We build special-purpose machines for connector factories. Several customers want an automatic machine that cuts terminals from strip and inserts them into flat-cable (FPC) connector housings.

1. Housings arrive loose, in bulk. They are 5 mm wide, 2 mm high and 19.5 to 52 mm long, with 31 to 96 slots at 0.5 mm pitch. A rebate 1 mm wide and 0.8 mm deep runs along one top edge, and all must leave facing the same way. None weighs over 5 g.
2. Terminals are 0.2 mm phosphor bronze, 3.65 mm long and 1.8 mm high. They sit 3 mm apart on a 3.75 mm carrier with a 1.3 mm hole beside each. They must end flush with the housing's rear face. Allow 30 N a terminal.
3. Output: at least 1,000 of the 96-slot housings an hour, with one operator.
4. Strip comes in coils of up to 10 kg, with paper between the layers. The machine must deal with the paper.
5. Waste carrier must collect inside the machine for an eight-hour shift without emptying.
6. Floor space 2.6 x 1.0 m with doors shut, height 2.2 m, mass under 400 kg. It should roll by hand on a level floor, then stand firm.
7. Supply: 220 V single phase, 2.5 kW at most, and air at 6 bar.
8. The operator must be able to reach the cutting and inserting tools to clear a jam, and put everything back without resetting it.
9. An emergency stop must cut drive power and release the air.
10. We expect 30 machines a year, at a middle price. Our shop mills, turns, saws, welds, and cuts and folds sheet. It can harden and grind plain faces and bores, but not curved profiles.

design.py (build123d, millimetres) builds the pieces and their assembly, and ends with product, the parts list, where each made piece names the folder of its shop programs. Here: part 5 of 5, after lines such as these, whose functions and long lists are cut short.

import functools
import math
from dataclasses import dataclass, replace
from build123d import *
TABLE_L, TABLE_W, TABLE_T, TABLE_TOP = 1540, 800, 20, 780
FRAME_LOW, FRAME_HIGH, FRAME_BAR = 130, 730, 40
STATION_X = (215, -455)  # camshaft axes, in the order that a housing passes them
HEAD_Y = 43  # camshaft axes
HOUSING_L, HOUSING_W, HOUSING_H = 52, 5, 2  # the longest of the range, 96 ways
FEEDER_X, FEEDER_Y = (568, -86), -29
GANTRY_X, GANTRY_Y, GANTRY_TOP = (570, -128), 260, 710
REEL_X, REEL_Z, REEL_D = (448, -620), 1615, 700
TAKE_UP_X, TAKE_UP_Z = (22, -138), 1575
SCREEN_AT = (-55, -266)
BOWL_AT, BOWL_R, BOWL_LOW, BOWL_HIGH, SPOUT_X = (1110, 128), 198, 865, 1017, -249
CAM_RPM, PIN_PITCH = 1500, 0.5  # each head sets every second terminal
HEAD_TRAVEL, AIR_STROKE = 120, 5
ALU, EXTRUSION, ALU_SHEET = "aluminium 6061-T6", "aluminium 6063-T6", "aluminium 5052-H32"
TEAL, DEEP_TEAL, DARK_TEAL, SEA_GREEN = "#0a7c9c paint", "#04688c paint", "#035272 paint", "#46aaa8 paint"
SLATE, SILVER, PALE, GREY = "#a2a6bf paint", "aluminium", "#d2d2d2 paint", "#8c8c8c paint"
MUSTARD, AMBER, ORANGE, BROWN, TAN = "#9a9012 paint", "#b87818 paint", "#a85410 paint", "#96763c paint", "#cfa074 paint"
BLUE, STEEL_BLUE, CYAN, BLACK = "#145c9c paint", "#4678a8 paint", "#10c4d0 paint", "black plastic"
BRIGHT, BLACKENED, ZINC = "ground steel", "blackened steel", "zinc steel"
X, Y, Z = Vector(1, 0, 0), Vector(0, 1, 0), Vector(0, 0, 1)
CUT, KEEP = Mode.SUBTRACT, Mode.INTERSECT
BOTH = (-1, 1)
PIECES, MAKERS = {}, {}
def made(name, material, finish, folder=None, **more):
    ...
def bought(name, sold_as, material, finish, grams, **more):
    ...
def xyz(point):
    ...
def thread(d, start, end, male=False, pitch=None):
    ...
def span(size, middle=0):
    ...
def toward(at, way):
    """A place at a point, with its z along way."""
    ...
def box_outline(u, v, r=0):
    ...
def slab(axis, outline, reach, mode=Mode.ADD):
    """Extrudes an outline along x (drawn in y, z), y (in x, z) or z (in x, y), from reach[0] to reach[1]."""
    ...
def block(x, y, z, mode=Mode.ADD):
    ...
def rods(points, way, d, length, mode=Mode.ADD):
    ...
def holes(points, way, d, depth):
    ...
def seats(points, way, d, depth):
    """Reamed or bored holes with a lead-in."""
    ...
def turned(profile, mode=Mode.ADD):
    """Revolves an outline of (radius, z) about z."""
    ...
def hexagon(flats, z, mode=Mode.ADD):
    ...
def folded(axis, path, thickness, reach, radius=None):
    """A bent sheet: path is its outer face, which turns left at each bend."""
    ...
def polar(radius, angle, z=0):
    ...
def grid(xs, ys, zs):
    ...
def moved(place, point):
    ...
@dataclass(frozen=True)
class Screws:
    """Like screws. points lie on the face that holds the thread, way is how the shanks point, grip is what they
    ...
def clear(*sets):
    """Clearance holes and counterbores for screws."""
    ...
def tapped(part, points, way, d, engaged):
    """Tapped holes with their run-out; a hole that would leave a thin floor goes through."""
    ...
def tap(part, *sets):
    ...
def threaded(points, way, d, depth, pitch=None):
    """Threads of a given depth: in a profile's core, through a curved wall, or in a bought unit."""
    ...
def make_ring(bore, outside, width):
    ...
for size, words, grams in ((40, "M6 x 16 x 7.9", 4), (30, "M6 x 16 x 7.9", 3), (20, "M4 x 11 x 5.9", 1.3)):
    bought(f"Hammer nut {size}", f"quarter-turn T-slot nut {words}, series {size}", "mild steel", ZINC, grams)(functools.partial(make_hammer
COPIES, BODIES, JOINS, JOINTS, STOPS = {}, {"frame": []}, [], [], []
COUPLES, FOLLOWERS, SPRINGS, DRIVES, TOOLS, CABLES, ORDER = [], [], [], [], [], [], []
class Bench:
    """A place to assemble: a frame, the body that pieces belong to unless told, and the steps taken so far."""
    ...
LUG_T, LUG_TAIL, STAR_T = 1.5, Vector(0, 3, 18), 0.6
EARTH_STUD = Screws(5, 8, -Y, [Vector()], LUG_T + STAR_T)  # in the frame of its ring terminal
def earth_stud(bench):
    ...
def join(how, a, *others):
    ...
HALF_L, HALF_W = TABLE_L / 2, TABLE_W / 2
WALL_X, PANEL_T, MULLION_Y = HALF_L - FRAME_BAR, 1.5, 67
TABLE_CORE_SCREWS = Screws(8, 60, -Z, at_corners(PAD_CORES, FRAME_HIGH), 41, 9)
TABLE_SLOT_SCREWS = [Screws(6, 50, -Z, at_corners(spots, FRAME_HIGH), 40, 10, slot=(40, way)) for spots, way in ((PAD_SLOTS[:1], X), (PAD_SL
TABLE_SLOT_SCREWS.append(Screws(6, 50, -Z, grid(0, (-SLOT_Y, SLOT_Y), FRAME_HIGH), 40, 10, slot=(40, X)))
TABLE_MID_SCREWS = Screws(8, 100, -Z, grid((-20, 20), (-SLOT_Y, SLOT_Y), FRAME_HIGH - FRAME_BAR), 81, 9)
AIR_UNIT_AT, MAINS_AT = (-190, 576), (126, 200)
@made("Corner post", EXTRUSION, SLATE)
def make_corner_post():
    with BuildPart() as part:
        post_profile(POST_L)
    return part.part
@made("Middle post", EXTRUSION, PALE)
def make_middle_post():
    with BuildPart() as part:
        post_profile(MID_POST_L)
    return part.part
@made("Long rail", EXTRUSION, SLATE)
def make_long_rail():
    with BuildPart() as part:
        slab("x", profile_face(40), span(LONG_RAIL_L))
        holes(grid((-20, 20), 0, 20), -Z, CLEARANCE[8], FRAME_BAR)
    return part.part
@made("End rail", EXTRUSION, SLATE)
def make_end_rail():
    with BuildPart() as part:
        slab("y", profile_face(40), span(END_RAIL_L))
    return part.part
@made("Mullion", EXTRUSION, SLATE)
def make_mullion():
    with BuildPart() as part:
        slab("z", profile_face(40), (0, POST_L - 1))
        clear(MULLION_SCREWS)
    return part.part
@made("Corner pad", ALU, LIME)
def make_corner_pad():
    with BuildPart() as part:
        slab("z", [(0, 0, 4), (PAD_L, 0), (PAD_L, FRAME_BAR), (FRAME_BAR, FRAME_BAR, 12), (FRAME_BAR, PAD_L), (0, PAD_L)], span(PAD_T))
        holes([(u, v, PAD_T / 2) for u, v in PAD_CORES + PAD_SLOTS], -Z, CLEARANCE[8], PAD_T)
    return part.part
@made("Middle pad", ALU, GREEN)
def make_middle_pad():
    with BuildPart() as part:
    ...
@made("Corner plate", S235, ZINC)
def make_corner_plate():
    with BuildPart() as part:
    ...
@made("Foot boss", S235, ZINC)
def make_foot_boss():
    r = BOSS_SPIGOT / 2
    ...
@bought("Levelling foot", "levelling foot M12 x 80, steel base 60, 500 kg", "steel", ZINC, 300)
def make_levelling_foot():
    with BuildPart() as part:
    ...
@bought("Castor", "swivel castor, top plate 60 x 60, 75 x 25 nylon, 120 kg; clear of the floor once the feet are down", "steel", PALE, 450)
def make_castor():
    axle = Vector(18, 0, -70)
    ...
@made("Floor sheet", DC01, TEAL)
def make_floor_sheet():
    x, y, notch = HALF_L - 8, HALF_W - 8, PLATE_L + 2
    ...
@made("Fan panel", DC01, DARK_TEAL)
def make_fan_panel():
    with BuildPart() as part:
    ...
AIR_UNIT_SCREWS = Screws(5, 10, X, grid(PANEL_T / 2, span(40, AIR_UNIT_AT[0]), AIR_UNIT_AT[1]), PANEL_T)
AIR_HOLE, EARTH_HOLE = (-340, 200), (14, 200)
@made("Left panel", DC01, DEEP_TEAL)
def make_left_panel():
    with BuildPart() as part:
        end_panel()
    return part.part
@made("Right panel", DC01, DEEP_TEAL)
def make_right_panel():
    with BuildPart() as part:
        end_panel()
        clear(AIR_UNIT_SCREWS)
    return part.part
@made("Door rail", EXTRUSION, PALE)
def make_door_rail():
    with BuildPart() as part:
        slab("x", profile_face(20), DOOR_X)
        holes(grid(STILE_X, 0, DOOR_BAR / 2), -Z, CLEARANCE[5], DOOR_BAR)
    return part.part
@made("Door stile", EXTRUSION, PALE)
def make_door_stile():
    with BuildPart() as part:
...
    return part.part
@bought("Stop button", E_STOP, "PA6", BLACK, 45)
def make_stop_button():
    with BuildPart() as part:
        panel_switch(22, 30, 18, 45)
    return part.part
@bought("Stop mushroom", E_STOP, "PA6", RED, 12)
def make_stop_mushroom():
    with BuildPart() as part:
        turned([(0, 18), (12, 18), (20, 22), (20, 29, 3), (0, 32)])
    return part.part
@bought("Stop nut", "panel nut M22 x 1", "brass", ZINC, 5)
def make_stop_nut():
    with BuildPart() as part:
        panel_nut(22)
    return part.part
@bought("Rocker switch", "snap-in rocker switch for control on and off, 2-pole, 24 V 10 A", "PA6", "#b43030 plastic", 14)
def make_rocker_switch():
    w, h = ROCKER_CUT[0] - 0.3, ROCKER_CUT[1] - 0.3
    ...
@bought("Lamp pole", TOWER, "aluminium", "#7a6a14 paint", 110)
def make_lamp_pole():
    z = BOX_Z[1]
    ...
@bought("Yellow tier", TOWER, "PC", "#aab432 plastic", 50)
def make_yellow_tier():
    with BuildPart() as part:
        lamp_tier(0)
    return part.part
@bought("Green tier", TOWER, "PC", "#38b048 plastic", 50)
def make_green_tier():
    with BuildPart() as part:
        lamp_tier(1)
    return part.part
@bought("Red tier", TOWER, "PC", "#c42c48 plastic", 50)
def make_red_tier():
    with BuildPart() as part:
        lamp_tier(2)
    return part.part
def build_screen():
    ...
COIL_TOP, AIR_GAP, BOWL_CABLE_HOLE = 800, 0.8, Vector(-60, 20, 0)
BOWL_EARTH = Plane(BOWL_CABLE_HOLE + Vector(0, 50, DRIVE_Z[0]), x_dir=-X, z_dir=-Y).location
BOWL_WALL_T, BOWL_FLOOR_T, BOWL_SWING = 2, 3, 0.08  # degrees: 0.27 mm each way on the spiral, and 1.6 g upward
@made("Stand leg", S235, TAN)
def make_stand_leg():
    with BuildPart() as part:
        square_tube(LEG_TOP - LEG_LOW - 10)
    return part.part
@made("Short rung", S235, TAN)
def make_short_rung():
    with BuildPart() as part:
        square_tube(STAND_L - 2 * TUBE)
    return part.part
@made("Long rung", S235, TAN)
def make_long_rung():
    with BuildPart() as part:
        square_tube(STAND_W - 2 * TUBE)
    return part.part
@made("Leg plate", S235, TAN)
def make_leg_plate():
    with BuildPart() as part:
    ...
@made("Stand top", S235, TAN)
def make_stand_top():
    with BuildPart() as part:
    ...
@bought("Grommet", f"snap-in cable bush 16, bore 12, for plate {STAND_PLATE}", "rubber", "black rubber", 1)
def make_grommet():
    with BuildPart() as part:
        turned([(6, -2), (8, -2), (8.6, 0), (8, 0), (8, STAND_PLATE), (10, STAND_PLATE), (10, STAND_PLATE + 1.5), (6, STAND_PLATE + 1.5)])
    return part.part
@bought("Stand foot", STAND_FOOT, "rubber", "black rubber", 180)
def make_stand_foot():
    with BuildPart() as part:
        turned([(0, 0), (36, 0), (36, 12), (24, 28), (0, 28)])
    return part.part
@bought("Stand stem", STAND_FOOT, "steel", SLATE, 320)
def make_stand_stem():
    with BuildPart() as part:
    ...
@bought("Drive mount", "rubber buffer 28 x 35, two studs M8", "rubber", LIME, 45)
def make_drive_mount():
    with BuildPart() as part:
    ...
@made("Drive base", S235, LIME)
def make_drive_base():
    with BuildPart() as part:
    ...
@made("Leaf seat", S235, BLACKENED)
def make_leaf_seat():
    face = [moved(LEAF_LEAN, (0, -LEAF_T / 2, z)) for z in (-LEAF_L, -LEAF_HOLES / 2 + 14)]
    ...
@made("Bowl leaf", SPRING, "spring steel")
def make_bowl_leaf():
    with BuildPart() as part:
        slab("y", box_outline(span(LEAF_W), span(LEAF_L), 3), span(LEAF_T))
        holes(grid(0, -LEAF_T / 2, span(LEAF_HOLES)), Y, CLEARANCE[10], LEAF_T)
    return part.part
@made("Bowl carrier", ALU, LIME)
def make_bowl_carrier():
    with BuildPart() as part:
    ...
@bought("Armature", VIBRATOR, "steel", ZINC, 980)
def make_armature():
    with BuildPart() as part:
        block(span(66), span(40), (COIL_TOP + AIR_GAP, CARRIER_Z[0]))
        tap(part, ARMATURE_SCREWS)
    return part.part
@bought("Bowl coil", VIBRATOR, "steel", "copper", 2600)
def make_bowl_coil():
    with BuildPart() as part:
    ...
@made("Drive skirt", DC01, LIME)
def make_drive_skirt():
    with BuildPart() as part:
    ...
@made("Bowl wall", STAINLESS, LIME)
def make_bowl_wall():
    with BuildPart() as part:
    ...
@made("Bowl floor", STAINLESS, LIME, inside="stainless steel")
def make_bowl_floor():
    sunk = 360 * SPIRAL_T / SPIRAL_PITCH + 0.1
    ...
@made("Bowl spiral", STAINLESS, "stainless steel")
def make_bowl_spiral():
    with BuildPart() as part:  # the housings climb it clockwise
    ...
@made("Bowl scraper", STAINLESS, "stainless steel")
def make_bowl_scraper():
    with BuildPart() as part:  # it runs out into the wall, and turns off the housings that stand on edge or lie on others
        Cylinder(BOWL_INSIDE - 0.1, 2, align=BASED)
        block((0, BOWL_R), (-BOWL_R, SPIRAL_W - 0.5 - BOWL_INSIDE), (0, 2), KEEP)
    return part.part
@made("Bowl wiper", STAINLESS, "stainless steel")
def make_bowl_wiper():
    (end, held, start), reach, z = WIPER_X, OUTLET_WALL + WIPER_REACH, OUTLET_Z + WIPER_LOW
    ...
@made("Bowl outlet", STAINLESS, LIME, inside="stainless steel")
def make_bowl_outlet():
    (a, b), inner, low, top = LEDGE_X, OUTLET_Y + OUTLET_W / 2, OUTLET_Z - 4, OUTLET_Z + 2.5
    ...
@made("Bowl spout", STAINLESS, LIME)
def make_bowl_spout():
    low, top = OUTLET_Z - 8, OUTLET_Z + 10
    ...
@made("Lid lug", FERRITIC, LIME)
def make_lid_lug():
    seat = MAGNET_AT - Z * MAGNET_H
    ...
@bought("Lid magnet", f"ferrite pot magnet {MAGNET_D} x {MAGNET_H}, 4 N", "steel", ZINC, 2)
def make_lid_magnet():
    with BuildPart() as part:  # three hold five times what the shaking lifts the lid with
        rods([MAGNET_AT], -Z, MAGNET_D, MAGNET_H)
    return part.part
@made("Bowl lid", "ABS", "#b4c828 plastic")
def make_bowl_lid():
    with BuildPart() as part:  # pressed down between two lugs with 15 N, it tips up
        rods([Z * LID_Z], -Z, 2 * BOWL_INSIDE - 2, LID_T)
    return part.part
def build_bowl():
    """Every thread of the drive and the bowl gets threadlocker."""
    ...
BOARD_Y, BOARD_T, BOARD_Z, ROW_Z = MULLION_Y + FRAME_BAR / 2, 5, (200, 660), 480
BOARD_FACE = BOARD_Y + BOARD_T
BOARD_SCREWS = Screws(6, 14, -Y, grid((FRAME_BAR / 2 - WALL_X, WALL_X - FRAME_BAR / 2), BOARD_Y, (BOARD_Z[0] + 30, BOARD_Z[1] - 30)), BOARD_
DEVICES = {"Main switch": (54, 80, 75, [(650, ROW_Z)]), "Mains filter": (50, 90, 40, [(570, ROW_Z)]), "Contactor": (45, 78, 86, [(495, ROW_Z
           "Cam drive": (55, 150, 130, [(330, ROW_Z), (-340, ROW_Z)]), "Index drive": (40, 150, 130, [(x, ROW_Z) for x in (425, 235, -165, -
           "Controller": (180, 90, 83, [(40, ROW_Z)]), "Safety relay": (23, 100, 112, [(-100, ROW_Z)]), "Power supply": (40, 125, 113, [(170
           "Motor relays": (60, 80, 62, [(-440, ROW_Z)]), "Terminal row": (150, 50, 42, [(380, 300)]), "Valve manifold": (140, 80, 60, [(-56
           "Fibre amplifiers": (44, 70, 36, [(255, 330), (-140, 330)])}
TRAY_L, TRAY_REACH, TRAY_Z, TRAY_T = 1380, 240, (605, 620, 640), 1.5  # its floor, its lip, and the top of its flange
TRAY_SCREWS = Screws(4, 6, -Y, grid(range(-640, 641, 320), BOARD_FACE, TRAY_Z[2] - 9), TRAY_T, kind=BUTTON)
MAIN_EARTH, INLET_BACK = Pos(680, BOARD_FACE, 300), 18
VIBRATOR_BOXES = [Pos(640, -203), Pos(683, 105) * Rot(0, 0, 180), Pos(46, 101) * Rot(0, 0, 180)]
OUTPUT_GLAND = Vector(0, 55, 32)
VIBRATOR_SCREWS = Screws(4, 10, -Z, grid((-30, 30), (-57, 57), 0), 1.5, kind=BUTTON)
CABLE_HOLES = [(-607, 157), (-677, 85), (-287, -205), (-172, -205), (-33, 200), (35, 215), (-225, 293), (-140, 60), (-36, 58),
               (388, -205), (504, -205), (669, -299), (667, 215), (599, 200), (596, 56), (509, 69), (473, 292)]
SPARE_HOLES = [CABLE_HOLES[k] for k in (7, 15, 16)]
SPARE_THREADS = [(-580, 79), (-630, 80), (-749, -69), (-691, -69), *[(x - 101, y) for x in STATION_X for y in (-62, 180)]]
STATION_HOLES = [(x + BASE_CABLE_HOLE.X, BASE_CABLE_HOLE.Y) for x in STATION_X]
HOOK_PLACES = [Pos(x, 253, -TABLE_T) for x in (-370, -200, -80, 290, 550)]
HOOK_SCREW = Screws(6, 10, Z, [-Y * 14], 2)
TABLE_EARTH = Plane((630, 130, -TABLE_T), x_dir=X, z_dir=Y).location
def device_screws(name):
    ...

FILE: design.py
def device(name, terminals, vents=0):
    """A case on a back plate with two ears; a row of finger-safe terminals (IP20) runs along its top and its bottom."""
    w, h, d, _ = DEVICES[name]
    block(span(min(w, 30)), (0, 2), span(h + 24))
    slab("y", box_outline(span(w), span(h), 2), (0, d - 12))
    block(span(w - 2), (0, d), span(h - 24))
    for s in BOTH:
        holes([((k - (terminals - 1) / 2) * (w - 6) / terminals, d - 12, s * (h / 2 - 6)) for k in range(terminals)], -Y, 4, 3)
    for k in range(vents):
        block(span(w - 16), (d - 1.5, d), span(3, 7 * k - h / 2 + 22), CUT)
    clear(device_screws(name))


TERMINALS = {}


def control_gear(name, sold_as, finish, grams, terminals, vents=0):
    TERMINALS[name] = terminals

    @bought(name, sold_as, "PC", finish, grams)
    def make_device():
        with BuildPart() as part:
            device(name, terminals, vents)
        return part.part


control_gear("Main switch", "main switch and circuit breaker, 2-pole, 230 V 16 A, with 30 mA earth-leakage trip, IP20", "#e0e0e0 plastic", 320, 2)
control_gear("Mains filter", "mains filter 250 V 16 A, IP20", SILVER, 300, 3)
control_gear("Contactor", "contactor 230 V 18 A, coil 24 V 3 W, IP20", "#505860 plastic", 380, 3)
control_gear("Cam drive", "AC servo drive 400 W, 230 V 2.8 A, 8.4 A peak, with safe torque off", "#303438 plastic", 1000, 5, 6)
control_gear("Index drive", "AC servo drive 200 W, 230 V 1.6 A, 4.8 A peak, with safe torque off", "#303438 plastic", 800, 4, 6)
control_gear("Controller", "motion PLC 24 V 20 W, 6 axes, 48 inputs, 24 outputs", "#404850 plastic", 900, 20, 3)
control_gear("Safety relay", "safety relay 24 V 2 W, two channels, manual reset", "#e0c020 plastic", 200, 3)
control_gear("Power supply", "power supply 230 V to 24 V 120 W, 5 A, short-circuit proof", SILVER, 600, 4, 8)
control_gear("Motor relays", "solid state relay bank, 6 x 230 V 3 A, input 24 V, with a fuse each and motor capacitors", "#2c5ca0 plastic", 350, 6)
control_gear("Terminal row", "terminal row 230 V 24 A, 20 ways, IP20, with earth terminals and a 4 A fuse for the power supply", "#a0a0a0 plastic", 300, 20)
control_gear("Valve manifold", "manifold of eight pneumatic solenoid valves 5/2, 24 V DC 1 W, with dump valve", SILVER, 1100, 14)
control_gear("Fibre amplifiers", "bank of four optical fibre amplifiers, 24 V 40 mA each, NPN", BLACK, 100, 4)


@made("Mounting plate", ALU_SHEET, TEAL)
def make_mounting_plate():
    with BuildPart() as part:
        slab("y", box_outline(span(2 * WALL_X - 8), BOARD_Z, 3), (BOARD_Y, BOARD_FACE))
        clear(BOARD_SCREWS)
        tap(part, EARTH_STUD.at(MAIN_EARTH), TRAY_SCREWS, PCB_SCREWS.at(*SENSOR_BOARDS), *[device_screws(name).at(*[Pos(x, BOARD_FACE, z) for x, z in entry[3]]) for name, entry in DEVICES.items()])
    return part.part


@made("Drip tray", ALU_SHEET, SILVER)
def make_drip_tray():
    low, lip, top = TRAY_Z
    with BuildPart() as part:  # a roof over the gear, for what falls through the table's windows
        folded("x", [(BOARD_FACE, top), (BOARD_FACE, low), (TRAY_REACH, low), (TRAY_REACH, lip)], TRAY_T, span(TRAY_L))
        clear(TRAY_SCREWS)
    return part.part


PCB_L, PCB_W, PCB_T, SPACER_L = 140, 50, 1.6, 8
SENSOR_SOCKET_X, SENSOR_SOCKET_Y, BUS_SOCKET = range(-49, 50, 14), 17, (0, -17)
SENSOR_BOARDS = [Plane((x, BOARD_FACE + SPACER_L, 330), x_dir=-X, z_dir=Y).location for x in (140, -10, -290, -440)]  # two a station
PCB_SCREWS = Screws(3, 14, -Z, grid(span(PCB_L - 10), span(PCB_W - 10), -SPACER_L), SPACER_L + PCB_T)


@made("Sensor board", "FR4", "green plastic")
def make_sensor_board():
    with BuildPart() as part:  # feeds eight sensors, shows each on an LED and gathers them on one plug
        slab("z", box_outline(span(PCB_L), span(PCB_W)), (0, PCB_T))
        holes(PCB_SCREWS.seats, -Z, 3.2, PCB_T)
    return part.part


@bought("Board spacer", f"nylon spacer 6 x 3.2 x {SPACER_L}", "PA6", "white plastic", 0.2)
def make_board_spacer():
    return make_ring(3.2, 6, SPACER_L)


@bought("Earth lug", "ring terminal M5, 2.5 mm2", "copper", "tin", 2)
def make_earth_lug():
    with BuildPart() as part:
        slab("y", box_outline(span(10), (-5, 14), 2), (0, LUG_T))
        block(span(6), (0, 6), (8, LUG_TAIL.Z))
        holes([Y * 0], Y, 5.3, 2)
    return part.part


@bought("Toothed washer", "toothed lock washer DIN 6797 A 5.3", "spring steel", ZINC, 0.2)
def make_toothed_washer():
    return make_ring(5.3, 10, STAR_T)


@bought("Vibrator controller", "vibrator controller 220 V 5 A, adjustable voltage, with fuse", "steel", ORANGE, 550)
def make_vibrator_controller():
    with BuildPart() as part:
        block(span(76), span(124), (0, 1.5))
        slab("y", box_outline(span(76), (0, 52), 1.5), span(86))
        block((-30, -12), (-46, -43), (14, 38))
        rods([(24, -43, 38)], -Y, 14, 9)
        rods([(14, -43, 18)], -Y, 18, 16)
        rods([(14, -43, 18)], -Y, 11, 30)
        rods([OUTPUT_GLAND], -Y, 11, 12)
        holes(grid(20, (-18, -2), 52), -Z, 10, 2)
        holes(grid((-26, -14, 14, 26), 43, (14, 26, 38)), -Y, 4, 1.5)
        clear(VIBRATOR_SCREWS)
    return part.part


@bought("Air unit", "filter, regulator and oiler G1/4 with gauge, 6 bar", "aluminium", PALE, 750)
def make_air_unit():
    y, z = AIR_UNIT_AT
    with BuildPart() as part:
        block((PANEL_T / 2, 14), span(60, y), span(30, z))
        block((14, 62), span(104, y), span(36, z))
        for side, cap in ((-26, 55), (26, 30)):
            rods([(38, y + side, z)], -Z, 38, 95)
            rods([(38, y + side, z)], Z, 28, cap)
        rods([(38, y - 26, z - 95)], -Z, 10, 16)
        rods([(62, y - 26, z)], X, 42, 22)
        rods([(38, y - 70, z)], Y, 16, 140)
        threaded(AIR_UNIT_SCREWS.points, X, 5, 11)
    return part.part


@bought("Panel grommet", f"snap-in cable bush 20, bore 12, for plate {PANEL_T}", "rubber", "black rubber", 1)
def make_panel_grommet():
    t = PANEL_T / 2
    with BuildPart() as part:  # keeps the air tube off the panel's edge
        turned([(6, -t - 2), (10, -t - 2), (10.6, -t), (10, -t), (10, t), (12, t), (12, t + 1.5), (6, t + 1.5)])
    return part.part


@bought("Mains inlet", "mains inlet socket, circular, 3-pole 250 V 20 A, panel thread M20", "PA6", BLACK, 18)
def make_mains_inlet():
    t = PANEL_T / 2
    with BuildPart() as part:
        turned([(0, -INLET_BACK), (8, -INLET_BACK), (8, -10), (10, -10), (10, t), (13, t), (13, 4), (11, 4), (11, 15), (8.5, 15), (8.5, 5), (0, 5)])
        rods([polar(4.5, a, 5) for a in (90, 210, 330)], Z, 2.5, 8)
        thread(20, -Z * 10, Z * t, male=True, pitch=1.5)
    return part.part


@bought("Inlet nut", "lock nut M20 x 1.5", "PA6", BLACK, 3)
def make_inlet_nut():
    with BuildPart() as part:
        hexagon(26, (-PANEL_T / 2 - 6, -PANEL_T / 2))
        threaded([-Z * PANEL_T / 2], -Z, 20, 6, pitch=1.5)
    return part.part


@made("Table", ALU, TEAL)
def make_table():
    stations = [Pos(x, 0) for x in STATION_X]
    top = Pos(0, 0, -TABLE_TOP)
    with BuildPart() as part:
        slab("z", box_outline(span(TABLE_L), span(TABLE_W), 4), (-TABLE_T, 0))
        for x in STATION_X:
            slab("z", [(u + x, v, r) for u, v, r in WINDOW], (-TABLE_T, 0), CUT)
        holes(CABLE_HOLES + STATION_HOLES, -Z, CABLE_HOLE_D, TABLE_T)
        holes([moved(s, SCRAP_AT) for s in stations], -Z, SCRAP_D + 0.1, TABLE_T)
        holes([SCREEN_AT], -Z, 26, TABLE_T)
        tapped(part, SPARE_THREADS, -Z, 5, 10)
        seats([moved(s, p) for s in stations for p in BASE_DOWELS], -Z, 8, TABLE_T)
        clear(*[s.at(top) for s in (TABLE_CORE_SCREWS, TABLE_MID_SCREWS, *TABLE_SLOT_SCREWS)])
        tap(part, BASE_SCREWS.at(*stations), FEEDER_SCREWS.at(*[Pos(x, FEEDER_Y) for x in FEEDER_X]), FOOT_SCREWS.at(*[Pos(x, 0) for x in GANTRY_X]),
            EXIT_BASE_SCREWS, FLANGE_SCREWS.at(Pos(*SCREEN_AT)), VIBRATOR_SCREWS.at(*VIBRATOR_BOXES), HOOK_SCREW.at(*HOOK_PLACES), EARTH_STUD.at(TABLE_EARTH))
    return part.part


@bought("Table grommet", f"push-in cable bush {CABLE_HOLE_D} x {TABLE_T}, bore 37", "rubber", "#0a7c9c plastic", 6)
def make_table_grommet():
    r = CABLE_HOLE_D / 2 + 0.05
    with BuildPart() as part:  # pushed in from below
        turned([(18.5, -1.5), (23, -1.5), (23, 0), (r, 0), (r, TABLE_T - 1), (r - 0.5, TABLE_T), (18.5, TABLE_T)])
    return part.part


@bought("Harness hook", "cable J-hook 90 x 100, 25 wide, for M6", "mild steel", ZINC, 90)
def make_harness_hook():
    with BuildPart() as part:  # the harness is tied to it, and lifts out toward the rear doors
        slab("x", [(-26, 0), (1, 0), (1, -96), (88, -96), (88, -70), (90, -70), (90, -98), (-1, -98), (-1, -2), (-26, -2)], span(25))
        clear(HOOK_SCREW)
    return part.part


def fit_harness_way(table):
    used = [hole for hole in CABLE_HOLES + STATION_HOLES if hole not in SPARE_HOLES]
    join("press", "Table-1", *table.put("Table grommet", [Pos(*hole, -TABLE_T) for hole in used], -Z, 25))
    for place in HOOK_PLACES:
        table.mount("Harness hook", HOOK_SCREW, place=place, travel=20)
    earth_stud(table.on(TABLE_EARTH))


def build_controls(floor):
    plate = floor.aside()
    plate.put("Mounting plate")
    for name, entry in DEVICES.items():
        places = [Pos(x, BOARD_FACE, z) for x, z in entry[3]]
        plate.put(name, places, Y, 40)
        plate.screw(device_screws(name).at(*places))
    for place in SENSOR_BOARDS:
        plate.on(place).put("Board spacer", [Pos(p) for p in PCB_SCREWS.points], Z, 20)
        plate.mount("Sensor board", PCB_SCREWS, place=place)
    earth_stud(plate.on(MAIN_EARTH))
    plate.mount("Drip tray", TRAY_SCREWS)
    floor.nuts(BOARD_SCREWS)
    floor.steps.append({"group": "controls", "steps": plate.steps})
    floor.steps.append({"put": ["@controls"], "path": [[0, 10, 0], [0, 0, 560]]})
    floor.screw(BOARD_SCREWS)
    wall = floor.on(Pos(WALL_X - PANEL_T / 2, 0, 0))
    wall.mount("Air unit", AIR_UNIT_SCREWS, way=X)
    join("snap", "Right panel-1", wall.put("Panel grommet", toward((0, *AIR_HOLE), X), X, 20))
    wall.put("Mains inlet", toward((0, *MAINS_AT), X), X, 60)
    wall.put("Inlet nut", toward((0, *MAINS_AT), X), -X, 30)
    for x in STATION_X:
        join("rests", floor.put("Scrap bin", Pos(x, SCRAP_AT.Y, FRAME_LOW), Z, 650), "Floor sheet-1")


def build_machine():
    floor = Bench()
    build_cabinet(floor)
    build_controls(floor)
    build_table(floor)
    for k in range(2):
        build_station(k)
    for k in range(2):
        build_feeder(k)
    build_exit()
    for place in VIBRATOR_BOXES:
        floor.mount("Vibrator controller", VIBRATOR_SCREWS, place=Pos(0, 0, TABLE_TOP) * place)
    build_gantry()
    for k in range(2):
        build_reel(k)
    build_screen()
    build_doors()
    build_bowl()


# ================================================================ cables and air tubes (floor frame)
# Supply rails
#   220 V 1-phase, 16 A: inlet > main switch > terminal row; earth to a stud on the mounting plate, the table, each head and each vibrator,
#   and by a core of its cable to each motor and vibrator controller; paint is masked under the studs and the panels' screws;
#   the plug in the inlet on the right end panel is the disconnector, and is pulled from outside
#   220 V switched, 14 A: main switch > contactor > mains filter > six servo drives (2 x 2.8 A, 4 x 1.6 A) and the motor relays
#   24 V, 5 A, 0 V earthed: terminal row > power supply > controller (20 W), safety relay, valves, screen, lamp, four sensor boards (0.3 A each)
#   and two banks of fibre amplifiers (0.16 A each)
#   air, 6 bar: filter and regulator > 8 mm tube > dump valve and eight valves > 4 mm tubes > six cylinders and two jets
# Drivers, inputs and cables
#   cam servos (7.2 A peak) and index servos (4.5 A peak): a drive each, by a 4 x 0.75 mm2 motor cable and an encoder cable
#   take-up motors and exit motor: motor relays 1 to 3, 4 x 0.5 mm2
#   linear feeders and bowl: motor relays 4 to 6 > a vibrator controller each, 3 x 0.5 mm2
#   home sensor, four limit sensors and touch rod: a socket each on their station's first sensor board > controller inputs
#   six reed switches, rod in and rod out on each cylinder: the station's second sensor board > controller inputs
#   fibres for strip, housing at the press shoe, inlet track, link track full and exit count: fibre amplifiers > controller inputs
#   a camshaft starts only with strip and housing seen and a finger out; the first station waits while the link track is full
#   screen, buttons and lamp: controller, through the screen post; the drives hang on its field bus
#   stop button: two channels > safety relay > contactor coil, the drives' torque-off inputs and the dump valve
POWER, SIGNAL, AIR, EARTH = "black rubber", "grey plastic", "#3c8cdc plastic", "#8cc81e plastic"
BEND = 3.7  # radius of a bend, in diameters
LANES = [(y, z) for y in range(262, 340, 7) for z in range(668, 711, 7)]  # harness under the table, above the mounting plate


def laid(d, body, corners):
    """Points and directions along a run that is fixed to one body, with its corners rounded."""
    corners = [Vector(p) for p in corners]
    ways = [(b - a).normalized() for a, b in zip(corners, corners[1:])]
    points = [(corners[0], ways[0])]
    for at, before, after in zip(corners[1:], ways, ways[1:]):
        lead = BEND * d * math.tan(math.radians(before.get_angle(after)) / 2)
        points += [(at - before * lead, before), (at + after * lead, after)] * (lead > 0.1)
    return [[body, xyz(p), xyz(w)] for p, w in [*points, (corners[-1], ways[-1])]]


def cable(d, finish, corners, moving=None):
    """moving: the body that carries the cable's start, and the corners on it."""
    CABLES.append({"d": d, "finish": finish, "through": (laid(d, *moving) if moving else []) + laid(d, "frame", corners)})


def terminal(name, k, copy=0, side=1):
    w, h, d, spots = DEVICES[name]
    count = TERMINALS[name]
    return Vector(spots[copy][0] + (k - (count - 1) / 2) * (w - 6) / count, BOARD_FACE + d - 12, spots[copy][1] + side * (h / 2 - 6))


def link(d, finish, a, b, depth=250):
    cable(d, finish, [a, (a.X, depth, a.Z), (b.X, depth, b.Z), b])


def down(x, y, end):
    """From a hole in the table along the next free lane to a terminal."""
    lane_y, lane_z = LANES.pop(0)
    across = [(x, lane_y, lane_z)] if min(abs(y - lane_y), abs(x - end.X)) > 50 else []
    return [(x, y, lane_z), *across, (end.X, lane_y, lane_z), (end.X, lane_y, end.Z), end]


def wire_cabinet():
    inlet = terminal("Main switch", 1, side=-1)
    cable(9, POWER, [(WALL_X - PANEL_T / 2 - INLET_BACK, *MAINS_AT), (inlet.X, *MAINS_AT), (inlet.X, 240, MAINS_AT[1]), (inlet.X, 240, inlet.Z), inlet])
    link(7, POWER, terminal("Main switch", 0), terminal("Terminal row", 10), 205)
    link(7, POWER, terminal("Main switch", 1), terminal("Contactor", 1, side=-1), 228)
    link(5, POWER, terminal("Terminal row", 0, side=-1), terminal("Power supply", 3, side=-1), 235)
    lug, earth = moved(MAIN_EARTH, LUG_TAIL), terminal("Terminal row", 19)
    cable(3.5, EARTH, [lug, lug + Z * 40, (lug.X, 160, lug.Z + 40), (earth.X, 160, earth.Z), earth])
    lug = moved(Pos(0, 0, TABLE_TOP) * TABLE_EARTH, LUG_TAIL)
    cable(3.5, EARTH, [lug, lug + Y * 30, *down(lug.X, lug.Y + 30, terminal("Terminal row", 15))])
    drives = [("Index drive", 0), ("Cam drive", 0), ("Index drive", 1), ("Index drive", 2), ("Index drive", 3), ("Cam drive", 1)]
    link(7, POWER, terminal("Contactor", 0), terminal("Mains filter", 1), 215)
    link(7, POWER, terminal("Mains filter", 1, side=-1), terminal("Index drive", 3, 0, -1))
    link(4, SIGNAL, terminal("Controller", 19, side=-1), terminal("Index drive", 1, 1, -1), 262)
    link(4, SIGNAL, terminal("Safety relay", 0, side=-1), terminal("Index drive", 2, 2, -1), 262)
    for (a, i), (b, k) in zip(drives, drives[1:]):  # mains, and field bus with torque-off, loop from drive to drive
        link(7, POWER, terminal(a, 0, i, -1), terminal(b, TERMINALS[b] - 1, k, -1))
        link(4, SIGNAL, terminal(a, 1, i, -1), terminal(b, 2, k, -1), 235)
    link(7, POWER, terminal("Cam drive", 0, 1, -1), terminal("Motor relays", 5, side=-1))
    link(4, POWER, terminal("Power supply", 0), terminal("Controller", 19), 225)
    link(4, SIGNAL, terminal("Controller", 0, side=-1), terminal("Safety relay", 2, side=-1), 220)
    link(4, SIGNAL, terminal("Safety relay", 2), terminal("Contactor", 2), 240)
    link(5, SIGNAL, terminal("Controller", 2, side=-1), terminal("Motor relays", 2, side=-1), 275)
    link(5, SIGNAL, terminal("Controller", 4, side=-1), terminal("Valve manifold", 13, side=-1), 285)
    link(4, SIGNAL, terminal("Safety relay", 1, side=-1), terminal("Valve manifold", 10, side=-1), 295)
    for k, place in enumerate(SENSOR_BOARDS):
        link(5, SIGNAL, moved(place, (*BUS_SOCKET, PCB_T)), terminal("Controller", 14 - 2 * k, side=-1), 210 + 6 * k)
    for k in range(2):
        link(4, SIGNAL, terminal("Fibre amplifiers", 1, k, -1), terminal("Controller", 16 - 10 * k, side=-1), 200)
    x, (y, z), port = WALL_X + 37, AIR_UNIT_AT, terminal("Valve manifold", 0, side=-1)
    cable(8, AIR, [(x, y - 70, z), (x, AIR_HOLE[0], z), (x, *AIR_HOLE), (665, *AIR_HOLE), (665, 200, 165), (port.X, 200, 165), (port.X, 200, port.Z), port])

def wire_station(k):
    station = Bench(Pos(STATION_X[k], 0, TABLE_TOP), tag=str(k + 1))
    head, sx = station.named("head"), STATION_X[k]
    sockets, reed_sockets = ([moved(board, (x, SENSOR_SOCKET_Y, PCB_T)) for x in SENSOR_SOCKET_X] for board in SENSOR_BOARDS[2 * k:2 * k + 2])
    valves = [terminal("Valve manifold", 13 - 7 * k - n) for n in range(7)]

    def at(*corners):
        return [station.point(p) for p in corners]

    def through(x, y, z, end):
        return [*at((x, y, z)), *down(sx + x, y, end)]

    for n, ((depth, reach), d) in enumerate(zip(CAM_SERVO_LEADS, (6, 5))):
        y, z, end = HEAD_Y + SERVO_SQUARE / 2 + reach + 18, MOTOR_PLATE_Z[0] - depth, terminal("Cam drive", 3 - 2 * n, k)
        over = TRAY_Z[2] + 8 - 9 * n
        cable(d, POWER, [(sx, 275, over), (sx, 305, over), (end.X, 305, over), (end.X, 305, end.Z), end], (head, at((0, y, z), (0, y + 38 - 12 * n, z), (0, y + 38 - 12 * n, -80))))
    hole = Vector(CABLE_HOLES[(5, 0)[k]]) - X * sx + Vector(-8, -6)
    home = [moved(Pos(0, HEAD_Y) * HOME_PLACE, (r, 0, 6)) for r in (42, 70)]
    cable(3, SIGNAL, through(hole.X, hole.Y, 30, sockets[0]), (head, at(*home, home[1] - X * 20)))
    _, y, z = STRIP_FIBRE + Y * HEAD_Y
    cable(2.2, POWER, through(BASE_CABLE_HOLE.X - 10, BASE_CABLE_HOLE.Y + 10, 40, terminal("Fibre amplifiers", 0, k)), (head, at((STRIP_GUIDE_X + 9, y, z), (40, y, z), (40, 110, z), (55, 120, z))))
    lug = moved(Pos(0, HEAD_Y) * HEAD_EARTH, LUG_TAIL)
    cable(2.5, EARTH, through(BASE_CABLE_HOLE.X + 8, BASE_CABLE_HOLE.Y + 8, 36, terminal("Terminal row", 13 - k)), (head, at(lug, lug + X * 12, lug + Vector(12, 30, 0))))
    for n, (level, height) in enumerate(SCREW_Z.items()):
        hole = Vector(CABLE_HOLES[(10, 3)[k]]) - X * sx
        for m, ((depth, reach), d) in enumerate(zip(INDEX_SERVO_LEADS, (6, 5))):
            x, y = BRACKET_X[1] + depth, SCREW_Y - SERVO_SQUARE / 2 - reach - 18
            cable(d, POWER, at((x, y, height), (x, y - 50 + 26 * n, height), (x, y - 50 + 26 * n, 36)) + through(hole.X - 6 + 12 * m, hole.Y - 8 + 10 * n, 14, terminal("Index drive", 3 * m, 2 * k + n)))
        for m, x in enumerate(LIMIT_X):
            y, z, drop, lane = END_Y[0] + 3 + 4 * n, height + LIMIT_SCREWS.points[0].Z, -77 - 4 * m, -26 + 4 * (2 * n + m)
            along = [(x - 30, y, z), (x - 70, y, z + 9), (drop, y, z + 9)] if m else [(drop, y, z)]
            low = 22 + 4 * m
            cable(3, SIGNAL, at((x - 13, y, z), *along, (drop, y, low), (drop, -105 - 5 * n, low), (lane, -105 - 5 * n, low)) + through(lane, 9, low, sockets[2 + 2 * n + m]))
    front = Vector(CABLE_HOLES[(9, 2)[k]]) - X * sx
    for n, s in enumerate(BOTH):
        port = moved(Pos(SLIDER_AT["upper"], 0) * FINGER_PLACES["upper"], (5 * s, 0, -30))
        y, z = -128 - 5 * n, INDEXER_TOP + 6
        cable(4, AIR, at((40, y, z + 30), (40, y, z), (front.X - 5 * n, y, z), (front.X - 5 * n, -176, z), (front.X - 5 * n, -176, 60)) + through(front.X - 5 * n, front.Y, 20, valves[n]),
              (station.named("upper slider"), at(port, port + Z * 4)))
        port = moved(Pos(SLIDER_AT["lower"], 0) * FINGER_PLACES["lower"], (5 * s, 0, -30))
        x, y = 24 - 6 * n, -64 - 5 * n
        cable(4, AIR, at((45, y, 24), (x, y, 24)) + through(x, 9, 24, valves[2 + n]), (station.named("lower slider"), at(port, port - Z * 4)))
        port, x = moved(GATE_PLACE, (5 * s, 0, -30)), BASE_CABLE_HOLE.X - 8 + 5 * n
        cable(4, AIR, at(port, port + Y * 22, (port.X, port.Y + 22, 24), (x, 60, 24)) + through(x, BASE_CABLE_HOLE.Y - 4, 24, valves[4 + n]))
        reed, x = moved(Pos(SLIDER_AT["upper"], 0) * FINGER_PLACES["upper"], REED_PLACES[n].position), front.X + 5 + 3 * n
        y, z = -122 + 3 * n, INDEXER_TOP + 6
        cable(2, SIGNAL, at((40, y, z + 30), (40, y, z), (x, y, z), (x, -176, z), (x, -176, 60)) + through(x, front.Y, 20, reed_sockets[n]),
              (station.named("upper slider"), at(reed, reed + Z * (4 + n * AIR_STROKE))))
        reed, x, y = moved(Pos(SLIDER_AT["lower"], 0) * FINGER_PLACES["lower"], REED_PLACES[n].position), 13 - 4 * n, -60 - 13 * n
        cable(2, SIGNAL, at((45, y, 24), (x, y, 24)) + through(x, 9, 24, reed_sockets[2 + n]), (station.named("lower slider"), at(reed, reed - Z * (4 + n * AIR_STROKE))))
        reed, x = moved(GATE_PLACE, REED_PLACES[n].position), BASE_CABLE_HOLE.X - 4 + 4 * n
        cable(2, SIGNAL, at(reed, (reed.X, 12, reed.Z), (reed.X, 12, 30), (x, 60, 30)) + through(x, BASE_CABLE_HOLE.Y - 11, 30, reed_sockets[4 + n]))
    port, x = JET_PORT + Y * 4, BASE_CABLE_HOLE.X + 2
    cable(4, AIR, at(port, port + Y * 34, (port.X, port.Y + 34, 24), (x, 60, 24)) + through(x, BASE_CABLE_HOLE.Y - 4, 24, valves[6]))
    (x, y, z), u = moved(PRESENT_PLACE, HOLDER_FIBRE + Y * 9), BASE_CABLE_HOLE.X - 14
    cable(2.2, POWER, at((x, y, z), (x, y + 12, z), (x + 20, y + 12, z), (x + 20, y + 12, 24), (u, 60, 24)) + through(u, BASE_CABLE_HOLE.Y, 24, terminal("Fibre amplifiers", 1, k)))
    tail, post = moved(GUIDE_PLACES[k], TOUCH_AT + ROD_LUG_TAIL) - X * sx, GANTRY_X[k] - sx
    top, x = LOW_Z + BAR / 2 + 1.5, tail.X - math.copysign(12, tail.X - post)
    hole = Vector(CABLE_HOLES[(13, 4)[k]]) - X * sx + Y * 8
    cable(2.2, SIGNAL, at(tail, (x, tail.Y, LOW_Z), (x, LOW_BEAM_Y, top), (post, LOW_BEAM_Y, top), (post, hole.Y, top), (post + 22, hole.Y, top), (post + 22, hole.Y, 30))
          + through(hole.X if k else post + 22, hole.Y, 14, sockets[1]))


def wire_line():
    top = TABLE_TOP
    x, y, z = FORK_FIBRE + Vector(FEEDER_X[0], FEEDER_Y, top + 9)
    cable(2.2, POWER, [(x, -24, z), (x, -24, top + 12), (x, 35, top + 12), (625, 35, top + 12), (600, 48, top + 12), *down(600, 48, terminal("Fibre amplifiers", 2))], ("feeder 1", [(x, y, z), (x, y, z + 2)]))
    (x, y, z), (u, v) = moved(Pos(FEEDER_X[1], FEEDER_Y, top) * FULL_PLACE, HOLDER_FIBRE + Y * 9), CABLE_HOLES[8]
    cable(2.2, POWER, [(x, y + 16, z), (x, y + 40, z), (x, y + 40, top + 12), (u + 8, v - 8, top + 12), *down(u + 8, v - 8, terminal("Fibre amplifiers", 3))], ("feeder 2", [(x, y, z), (x, y + 2, z)]))
    x, y, z = EXIT_FIBRE + Z * (top + 9)
    cable(2.2, POWER, [(x, y, z), (x, y, z + 12), (x, -25, z + 12), (x, -25, top + 12), (-600, 160, top + 12), *down(-600, 160, terminal("Fibre amplifiers", 2, 1))])
    motor, (x, y) = moved(Pos(0, 0, top) * EXIT_MOTOR_PLACE, (0, 10, -98)), CABLE_HOLES[1]
    cable(5, POWER, [motor, (motor.X, y, motor.Z), (x, y, motor.Z), *down(x, y, terminal("Motor relays", 0))])
    for k, x in enumerate(TAKE_UP_X):
        z, post, (u, v) = TAKE_UP_Z - 15, GANTRY_X[1] + 4 - 8 * k, CABLE_HOLES[6]
        arm, low = top + GANTRY_TOP + 10, top + 22 + 8 * k
        cable(5, POWER, [(x, 146, z), (x, 170, z), (post, 205, arm), (post, v + 5, arm), (post, v + 5, low), (u + 5 - 10 * k, v + 5, low), *down(u + 5 - 10 * k, v + 5, terminal("Motor relays", 1 + k))])
    outputs = []
    for k, (place, hole) in enumerate(zip(VIBRATOR_BOXES, (11, 12, 5))):
        gland, (x, y) = moved(Pos(0, 0, top) * place, (14, -73, 18)), CABLE_HOLES[hole]
        cable(4.5, POWER, [gland, (gland.X, y, gland.Z), *down(gland.X, y, terminal("Motor relays", 3 + k))])
        outputs.append([moved(Pos(0, 0, top) * place, OUTPUT_GLAND + Y * y) for y in (0, 18)])
    for x, output in zip(FEEDER_X, outputs[1:]):
        cable(4.5, POWER, [*output, (x + 5, output[1].Y, top + 80), (x + 5, FEEDER_Y + 24.5, top + 80)])
    for k, (x, hole) in enumerate(zip(FEEDER_X, (14, 8))):
        lug, (u, v) = moved(Pos(x, FEEDER_Y, top) * SADDLE_EARTH, LUG_TAIL), CABLE_HOLES[hole]
        run = [lug + Vector(28, 24, 0), (lug.X + 28, v + 10, lug.Z), (u + 8, v + 10, top + 30), *down(u + 8, v + 10, terminal("Terminal row", 17 - k))]
        cable(2.5, EARTH, run, (f"feeder {k + 1}", [lug, lug + X * 4]))
    x, y, _ = Vector(BOWL_AT) + BOWL_CABLE_HOLE
    lug, end, (v, z) = moved(Pos(*BOWL_AT) * BOWL_EARTH, LUG_TAIL), terminal("Terminal row", 17, side=-1), EARTH_HOLE
    cable(2.5, EARTH, [lug, (x, y + 4, lug.Z), (x, y + 4, z), (x, v, z), (WALL_X - 60, v, z), (end.X, v, z - 15), (end.X, 170, z - 15), (end.X, 170, end.Z), end])
    _, v, z = outputs[0][1]
    cable(4.5, POWER, [*outputs[0], (HALF_L + 25, v, z), (HALF_L + 25, v, 540), (x, y, 540), (x, y, 750), (BOWL_AT[0] - 33, y, 750)])


def wire_screen():
    def from_post(d, x, y, corners, end):
        stand = Bench(Pos(*SCREEN_AT, TABLE_TOP))
        cable(d, SIGNAL, [*map(stand.point, corners), *down(SCREEN_AT[0] + x, SCREEN_AT[1] + y, end)])

    def back(x, depth):
        return moved(panel_place(x), -Z * depth)

    panel = moved(SCREEN_PLACE, (6, 0, -28))
    from_post(6, 6, 5, [panel, (6, 5, panel.Z - 7)], terminal("Controller", 6))
    from_post(5, 5, -5, [back(STOP_X, 45), (STOP_X, 10, BUTTON_Z), (STOP_X, 10, 505), (5, -5, 505)], terminal("Safety relay", 0))
    from_post(5, -6, 4, [back(ROCKER_X, 22), (ROCKER_X, 10, BUTTON_Z), (ROCKER_X, 10, 505), (-6, 4, 505)], terminal("Controller", 9))
    from_post(4, -4, -5, [Z * LAMP_Z[0], Z * 660, (-4, -5, 600)], terminal("Controller", 12))
    chain = [back(ROCKER_X + 6, 22), *[back(x + side, 34) for x in BUTTON_X for side in (-3, 3)]]
    for a, b in zip(chain[::2], chain[1::2]):
        cable(2.5, SIGNAL, [Vector(*SCREEN_AT, TABLE_TOP) + p for p in (a, Vector(a.X, -26, a.Z), Vector(b.X, -26, b.Z), b)])


def wire_machine():
    wire_cabinet()
    for k in range(2):
        wire_station(k)
    wire_line()
    wire_screen()


def working_show():
    """Housings come up the line. A gate lets one through to the press shoe, a finger comes in behind it and takes it to the tool,
    and it steps on two pitches for each turn of the cams; the other finger brings the next."""
    def both(**moves):
        return {f"{name.replace('take_up', 'take-up').replace('_', ' ')} {k}": value for name, value in moves.items() for k in (1, 2)}

    def running(seconds, shake):
        return {**both(reel=-8 * seconds, take_up=200 * seconds, feeder=0.2 * shake), "bowl": BOWL_SWING * shake, "exit pulley": 300 * seconds}

    def to(level, x):
        return x - SLIDER_AT[level]

    first, pins = HOUSING_L - 1, 4
    stages = [(0.4, both(separator=AIR_STROKE)), (0.4, both(separator=0, upper_finger=AIR_STROKE)),
              (0.8, both(upper_slider=to("upper", first), lower_slider=to("lower", SLIDER_AT["upper"])))]
    for n in range(1, pins + 1):  # the housing steps on while the blade is back
        stages += [(0.2, both(camshaft=360 * n - 240, upper_slider=to("upper", first - 2 * PIN_PITCH * n))), (0.4, both(camshaft=360 * n))]
    stages += [(0.8, both(separator=AIR_STROKE, upper_slider=to("upper", -45))), (0.4, both(separator=0, upper_finger=0, lower_finger=AIR_STROKE)),
               (1, both(upper_slider=0, lower_slider=to("lower", first)))]
    show, clock = [], 0
    for n, (seconds, move) in enumerate(stages):
        clock += seconds
        show.append({"move": {**move, **running(round(clock, 1), (-1) ** n)}, "seconds": seconds, "steady": True})
    return show

def copies(name):
    return [place * MAKERS[name]() for place in COPIES[name]]


if __name__ == "__main__":
    build_machine()
    wire_machine()
    assembly = Compound(children=[
        *copies("Floor sheet"),  # Floor sheet
        *copies("Long rail"),  # Long rail
        *copies("Hammer nut 40"),  # Hammer nut 40
        *copies("End rail"),  # End rail
        *copies("Button screw M6x12"),  # Button screw M6x12
        *copies("Middle post"),  # Middle post
        *copies("Screw M8x60"),  # Screw M8x60
        *copies("Corner plate"),  # Corner plate
        *copies("Foot boss"),  # Foot boss
        *copies("Screw M6x20"),  # Screw M6x20
        *copies("Corner post"),  # Corner post
        *copies("Screw M8x30"),  # Screw M8x30
        *copies("Castor"),  # Castor
        *copies("Screw M6x12"),  # Screw M6x12
        *copies("Levelling foot"),  # Levelling foot
        *copies("Nut M12"),  # Nut M12
        *copies("Mullion"),  # Mullion
        *copies("Screw M6x50"),  # Screw M6x50
        *copies("Fan panel"),  # Fan panel
        *copies("Left panel"),  # Left panel
        *copies("Right panel"),  # Right panel
        *copies("Door catch"),  # Door catch
        *copies("Screw M6x16"),  # Screw M6x16
        *copies("Mounting plate"),  # Mounting plate
        *copies("Main switch"),  # Main switch
        *copies("Screw M4x6"),  # Screw M4x6
        *copies("Mains filter"),  # Mains filter
        *copies("Contactor"),  # Contactor
        *copies("Cam drive"),  # Cam drive
        *copies("Index drive"),  # Index drive
        *copies("Controller"),  # Controller
        *copies("Safety relay"),  # Safety relay
        *copies("Power supply"),  # Power supply
        *copies("Motor relays"),  # Motor relays
        *copies("Terminal row"),  # Terminal row
        *copies("Valve manifold"),  # Valve manifold
        *copies("Fibre amplifiers"),  # Fibre amplifiers
        *copies("Board spacer"),  # Board spacer
        *copies("Sensor board"),  # Sensor board
        *copies("Screw M3x14"),  # Screw M3x14
        *copies("Earth lug"),  # Earth lug
        *copies("Toothed washer"),  # Toothed washer
        *copies("Screw M5x8"),  # Screw M5x8
        *copies("Drip tray"),  # Drip tray
        *copies("Button screw M4x6"),  # Button screw M4x6
        *copies("Screw M6x14"),  # Screw M6x14
        *copies("Air unit"),  # Air unit
        *copies("Screw M5x10"),  # Screw M5x10
        *copies("Panel grommet"),  # Panel grommet
        *copies("Mains inlet"),  # Mains inlet
        *copies("Inlet nut"),  # Inlet nut
        *copies("Scrap bin"),  # Scrap bin
        *copies("Corner pad"),  # Corner pad
        *copies("Middle pad"),  # Middle pad
        *copies("Table"),  # Table
        *copies("Table grommet"),  # Table grommet
        *copies("Harness hook"),  # Harness hook
        *copies("Screw M6x10"),  # Screw M6x10
        *copies("Screw M8x100"),  # Screw M8x100
        *copies("Station plate"),  # Station plate
        *copies("Head rail"),  # Head rail
        *copies("Head carriage"),  # Head carriage
        *copies("Screw M3x10"),  # Screw M3x10
        *copies("Depth stop"),  # Depth stop
        *copies("Screw M4x25"),  # Screw M4x25
        *copies("Hardened dowel 5x16"),  # Hardened dowel 5x16
        *copies("Indexer wall"),  # Indexer wall
        *copies("Indexer rail"),  # Indexer rail
        *copies("Indexer carriage"),  # Indexer carriage
        *copies("Limit sensor"),  # Limit sensor
        *copies("Screw M3x12"),  # Screw M3x12
        *copies("Slider"),  # Slider
        *copies("Screw M3x8"),  # Screw M3x8
        *copies("Ball screw"),  # Ball screw
        *copies("Ball nut"),  # Ball nut
        *copies("Screw M4x18"),  # Screw M4x18
        *copies("Tie bar"),  # Tie bar
        *copies("Tail plate"),  # Tail plate
        *copies("Hardened dowel 4x16"),  # Hardened dowel 4x16
        *copies("Rubber stop"),  # Rubber stop
        *copies("Bearing 608 inner"),  # Bearing 608 inner
        *copies("Bearing 608 outer"),  # Bearing 608 outer
        *copies("Screw M5x16"),  # Screw M5x16
        *copies("Drive plate"),  # Drive plate
        *copies("Servo bracket"),  # Servo bracket
        *copies("Bearing 7900 inner"),  # Bearing 7900 inner
        *copies("Bearing 7900 outer"),  # Bearing 7900 outer
        *copies("Bearing shim"),  # Bearing shim
        *copies("Screw M4x16"),  # Screw M4x16
        *copies("Ball screw nut"),  # Ball screw nut
        *copies("Index coupling"),  # Index coupling
        *copies("Index servo"),  # Index servo
        *copies("Index servo shaft"),  # Index servo shaft
        *copies("Bracket cover"),  # Bracket cover
        *copies("Button screw M3x8"),  # Button screw M3x8
        *copies("Upper arm"),  # Upper arm
        *copies("Screw M4x10"),  # Screw M4x10
        *copies("Lower arm"),  # Lower arm
        *copies("Air cylinder"),  # Air cylinder
        *copies("Air cylinder rod"),  # Air cylinder rod
        *copies("Reed switch"),  # Reed switch
        *copies("Finger"),  # Finger
        *copies("Screw M3x6"),  # Screw M3x6
        *copies("Screw M3x20"),  # Screw M3x20
        *copies("Station track"),  # Station track
        *copies("Gate bracket"),  # Gate bracket
        *copies("Gate"),  # Gate
        *copies("Hold plunger"),  # Hold plunger
        *copies("Front strip"),  # Front strip
        *copies("Inlet strip"),  # Inlet strip
        *copies("Outlet strip"),  # Outlet strip
        *copies("Fibre holder"),  # Fibre holder
        *copies("Button screw M3x10"),  # Button screw M3x10
        *copies("Fibre head"),  # Fibre head
        *copies("Jet block"),  # Jet block
        *copies("Jet fitting"),  # Jet fitting
        *copies("Press shoe"),  # Press shoe
        *copies("Shoe spring"),  # Shoe spring
        *copies("Shoulder screw 4x12"),  # Shoulder screw 4x12
        *copies("Indexer apron"),  # Indexer apron
        *copies("Indexer lid"),  # Indexer lid
        *copies("Indexer cover"),  # Indexer cover
        *copies("Button screw M4x10"),  # Button screw M4x10
        *copies("Screw M5x14"),  # Screw M5x14
        *copies("Scrap chute"),  # Scrap chute
        *copies("Head shoe"),  # Head shoe
        *copies("Hardened dowel 5x30"),  # Hardened dowel 5x30
        *copies("Height shim"),  # Height shim
        *copies("Head riser"),  # Head riser
        *copies("Motor plate"),  # Motor plate
        *copies("Cam servo"),  # Cam servo
        *copies("Cam servo shaft"),  # Cam servo shaft
        *copies("Cam coupling"),  # Cam coupling
        *copies("Screw M5x30"),  # Screw M5x30
        *copies("Head cheek"),  # Head cheek
        *copies("Head floor"),  # Head floor
        *copies("Bearing 6804 inner"),  # Bearing 6804 inner
        *copies("Bearing 6804 outer"),  # Bearing 6804 outer
        *copies("Bearing retainer"),  # Bearing retainer
        *copies("Camshaft"),  # Camshaft
        *copies("Camshaft nut"),  # Camshaft nut
        *copies("Cam key"),  # Cam key
        *copies("Pivot spacer"),  # Pivot spacer
        *copies("Cutter lever"),  # Cutter lever
        *copies("Cam follower"),  # Cam follower
        *copies("Lever pivot"),  # Lever pivot
        *copies("Shaft washer"),  # Shaft washer
        *copies("Screw M5x12"),  # Screw M5x12
        *copies("Cutter cam"),  # Cutter cam
        *copies("Cam spacer"),  # Cam spacer
        *copies("Insertion cam"),  # Insertion cam
        *copies("Cam shim"),  # Cam shim
        *copies("Feed cam"),  # Feed cam
        *copies("Cam collar"),  # Cam collar
        *copies("Ram guide"),  # Ram guide
        *copies("Grease nipple"),  # Grease nipple
        *copies("Return spring"),  # Return spring
        *copies("Lever spring"),  # Lever spring
        *copies("Insertion ram"),  # Insertion ram
        *copies("Feed ram"),  # Feed ram
        *copies("Hardened dowel 3x20"),  # Hardened dowel 3x20
        *copies("Ram keeper"),  # Ram keeper
        *copies("Screw M5x20"),  # Screw M5x20
        *copies("Cutting die"),  # Cutting die
        *copies("Hardened dowel 3x10"),  # Hardened dowel 3x10
        *copies("Shear plate"),  # Shear plate
        *copies("Strip guide"),  # Strip guide
        *copies("Pilot plunger"),  # Pilot plunger
        *copies("Screw M4x12"),  # Screw M4x12
        *copies("Insertion blade"),  # Insertion blade
        *copies("Blade clamp"),  # Blade clamp
        *copies("Carrier knife"),  # Carrier knife
        *copies("Tool spacer"),  # Tool spacer
        *copies("Pilot pin"),  # Pilot pin
        *copies("Cutter punch"),  # Cutter punch
        *copies("Feed crank"),  # Feed crank
        *copies("Crank bush"),  # Crank bush
        *copies("Feed pawl"),  # Feed pawl
        *copies("Button screw M3x5"),  # Button screw M3x5
        *copies("Shoulder screw 4x5"),  # Shoulder screw 4x5
        *copies("Screw M5x60"),  # Screw M5x60
        *copies("Head column"),  # Head column
        *copies("Head back"),  # Head back
        *copies("Head side"),  # Head side
        *copies("Head top"),  # Head top
        *copies("Screw M5x70"),  # Screw M5x70
        *copies("Bearing 6902 inner"),  # Bearing 6902 inner
        *copies("Bearing 6902 outer"),  # Bearing 6902 outer
        *copies("Home disc"),  # Home disc
        *copies("Handwheel"),  # Handwheel
        *copies("Button screw M6x16"),  # Button screw M6x16
        *copies("Set screw M4x6"),  # Set screw M4x6
        *copies("Home sensor"),  # Home sensor
        *copies("Head cover"),  # Head cover
        *copies("Set screw M8x8"),  # Set screw M8x8
        *copies("Stop post"),  # Stop post
        *copies("Latch block"),  # Latch block
        *copies("Left latch"),  # Left latch
        *copies("Shoulder screw 6x12"),  # Shoulder screw 6x12
        *copies("Latch plunger"),  # Latch plunger
        *copies("Right latch"),  # Right latch
        *copies("Toggle base"),  # Toggle base
        *copies("Toggle lever"),  # Toggle lever
        *copies("Toggle grip"),  # Toggle grip
        *copies("Dowel 8x20"),  # Dowel 8x20
        *copies("Scrap tube"),  # Scrap tube
        *copies("Button screw M8x20"),  # Button screw M8x20
        *copies("Feeder body"),  # Feeder body
        *copies("Feeder top"),  # Feeder top
        *copies("Feeder foot"),  # Feeder foot
        *copies("Feeder stud"),  # Feeder stud
        *copies("Feeder mounts"),  # Feeder mounts
        *copies("Inlet track"),  # Inlet track
        *copies("Feeder saddle"),  # Feeder saddle
        *copies("Inlet cover"),  # Inlet cover
        *copies("Sensor fork"),  # Sensor fork
        *copies("Link track"),  # Link track
        *copies("Link cover"),  # Link cover
        *copies("Exit plate"),  # Exit plate
        *copies("Exit base"),  # Exit base
        *copies("Belt bed"),  # Belt bed
        *copies("Belt roller"),  # Belt roller
        *copies("Shoulder screw 6x16"),  # Shoulder screw 6x16
        *copies("Exit motor"),  # Exit motor
        *copies("Exit motor shaft"),  # Exit motor shaft
        *copies("Screw M4x40"),  # Screw M4x40
        *copies("Belt pulley"),  # Belt pulley
        *copies("Set screw M3x10"),  # Set screw M3x10
        *copies("Exit belt"),  # Exit belt
        *copies("Belt guard"),  # Belt guard
        *copies("Screw M4x30"),  # Screw M4x30
        *copies("Tip cheek"),  # Tip cheek
        *copies("Rear tip guide"),  # Rear tip guide
        *copies("Front tip guide"),  # Front tip guide
        *copies("Rear root guide"),  # Rear root guide
        *copies("Front root guide"),  # Front root guide
        *copies("Fibre arm"),  # Fibre arm
        *copies("Vibrator controller"),  # Vibrator controller
        *copies("Gantry foot"),  # Gantry foot
        *copies("Gantry post"),  # Gantry post
        *copies("Gantry arm"),  # Gantry arm
        *copies("Hammer nut 30"),  # Hammer nut 30
        *copies("Gantry angle"),  # Gantry angle
        *copies("Button screw M6x10"),  # Button screw M6x10
        *copies("Joint plate"),  # Joint plate
        *copies("Short brace"),  # Short brace
        *copies("Long brace"),  # Long brace
        *copies("Low arm"),  # Low arm
        *copies("Gusset"),  # Gusset
        *copies("Reel beam"),  # Reel beam
        *copies("Button screw M8x50"),  # Button screw M8x50
        *copies("Low beam"),  # Low beam
        *copies("Guide plate"),  # Guide plate
        *copies("Guide arm"),  # Guide arm
        *copies("Rod bush"),  # Rod bush
        *copies("Guide rod"),  # Guide rod
        *copies("Rod lug"),  # Rod lug
        *copies("Button screw M6x20"),  # Button screw M6x20
        *copies("Button screw M5x14"),  # Button screw M5x14
        *copies("Reel block"),  # Reel block
        *copies("Reel shaft"),  # Reel shaft
        *copies("Bearing 6201 inner"),  # Bearing 6201 inner
        *copies("Bearing 6201 outer"),  # Bearing 6201 outer
        *copies("Button screw M5x12"),  # Button screw M5x12
        *copies("Reel retainer"),  # Reel retainer
        *copies("Drag spring"),  # Drag spring
        *copies("Drag plate"),  # Drag plate
        *copies("Reel hub"),  # Reel hub
        *copies("Dowel 6x16"),  # Dowel 6x16
        *copies("Set screw M6x10"),  # Set screw M6x10
        *copies("Reel core"),  # Reel core
        *copies("Reel flange"),  # Reel flange
        *copies("Take-up bracket"),  # Take-up bracket
        *copies("Bearing 6805 inner"),  # Bearing 6805 inner
        *copies("Bearing 6805 outer"),  # Bearing 6805 outer
        *copies("Take-up hub"),  # Take-up hub
        *copies("Slip clutch"),  # Slip clutch
        *copies("Hub circlip"),  # Hub circlip
        *copies("Take-up motor"),  # Take-up motor
        *copies("Take-up motor shaft"),  # Take-up motor shaft
        *copies("Screw M5x55"),  # Screw M5x55
        *copies("Take-up spindle"),  # Take-up spindle
        *copies("Set screw M4x8"),  # Set screw M4x8
        *copies("Foot flange"),  # Foot flange
        *copies("Screen post"),  # Screen post
        *copies("Top flange"),  # Top flange
        *copies("Set screw M6x8"),  # Set screw M6x8
        *copies("Screen box"),  # Screen box
        *copies("Box side"),  # Box side
        *copies("Nut M6"),  # Nut M6
        *copies("Touch panel"),  # Touch panel
        *copies("Touch glass"),  # Touch glass
        *copies("Rocker switch"),  # Rocker switch
        *copies("Push button"),  # Push button
        *copies("Button nut"),  # Button nut
        *copies("Stop button"),  # Stop button
        *copies("Stop mushroom"),  # Stop mushroom
        *copies("Stop nut"),  # Stop nut
        *copies("Lamp pole"),  # Lamp pole
        *copies("Yellow tier"),  # Yellow tier
        *copies("Green tier"),  # Green tier
        *copies("Red tier"),  # Red tier
        *copies("Button screw M4x12"),  # Button screw M4x12
        *copies("Nut M4"),  # Nut M4
        *copies("Box back"),  # Box back
        *copies("Door panel"),  # Door panel
        *copies("Door pull"),  # Door pull
        *copies("Door stile"),  # Door stile
        *copies("Door rail"),  # Door rail
        *copies("Button screw M5x30"),  # Button screw M5x30
        *copies("Hammer nut 20"),  # Hammer nut 20
        *copies("Strike plate"),  # Strike plate
        *copies("Button screw M4x8"),  # Button screw M4x8
        *copies("Hinge leaf"),  # Hinge leaf
        *copies("Hinge wing"),  # Hinge wing
        *copies("Stand top"),  # Stand top
        *copies("Stand leg"),  # Stand leg
        *copies("Short rung"),  # Short rung
        *copies("Long rung"),  # Long rung
        *copies("Leg plate"),  # Leg plate
        *copies("Grommet"),  # Grommet
        *copies("Stand foot"),  # Stand foot
        *copies("Stand stem"),  # Stand stem
        *copies("Nut M16"),  # Nut M16
        *copies("Drive base"),  # Drive base
        *copies("Drive mount"),  # Drive mount
        *copies("Bowl coil"),  # Bowl coil
        *copies("Armature"),  # Armature
        *copies("Leaf seat"),  # Leaf seat
        *copies("Bowl carrier"),  # Bowl carrier
        *copies("Bowl leaf"),  # Bowl leaf
        *copies("Washer M10"),  # Washer M10
        *copies("Screw M10x20"),  # Screw M10x20
        *copies("Drive skirt"),  # Drive skirt
        *copies("Nut M8"),  # Nut M8
        *copies("Bowl wall"),  # Bowl wall
        *copies("Bowl floor"),  # Bowl floor
        *copies("Bowl spiral"),  # Bowl spiral
        *copies("Bowl outlet"),  # Bowl outlet
        *copies("Bowl spout"),  # Bowl spout
        *copies("Bowl wiper"),  # Bowl wiper
        *copies("Bowl scraper"),  # Bowl scraper
        *copies("Lid lug"),  # Lid lug
        *copies("Washer M12"),  # Washer M12
        *copies("Screw M12x20"),  # Screw M12x20
        *copies("Button screw M8x16"),  # Button screw M8x16
        *copies("Bowl lid"),  # Bowl lid
        *copies("Lid magnet"),  # Lid magnet
    ])

    product = {
        "name": "Two-station cam pin insertion machine for FPC connectors",
        "yearly": 30,
        "pieces": {name: PIECES[name] for name in COPIES},
        "bodies": BODIES,
        "joins": JOINS,
        "joints": JOINTS,
        "stops": STOPS,
        "couples": COUPLES,
        "followers": FOLLOWERS,
        "springs": SPRINGS,
        "drives": DRIVES,
        "tools": TOOLS,
        "cables": CABLES,
        "order": ORDER,
        "show": working_show(),
        "spec": {
            "grams": 357000,
            "volts": 220,
            "watts": 2500,
            "loads": [{"on": f"Reel shaft-{k + 1}", "newtons": 100, "way": [0, 0, -1], "at": [x, -sum(CORE_Z) / 2, REEL_Z]} for k, x in enumerate(REEL_X)],
            "work": [{"drive": f"camshaft {k}", "by": "motor", "out": f"insertion ram {k}", "travel": INSERT_STROKE, "newtons": 30, "rated": 1270} for k in (1, 2)],
            "flows": [{"of": "air", "bar": 6, "in": xyz(port + Y * 3), "out": xyz(port + JET_MOUTH), "bore": 1} for port in (JET_PORT + Vector(x, 0, TABLE_TOP) for x in STATION_X)],
        },
    }
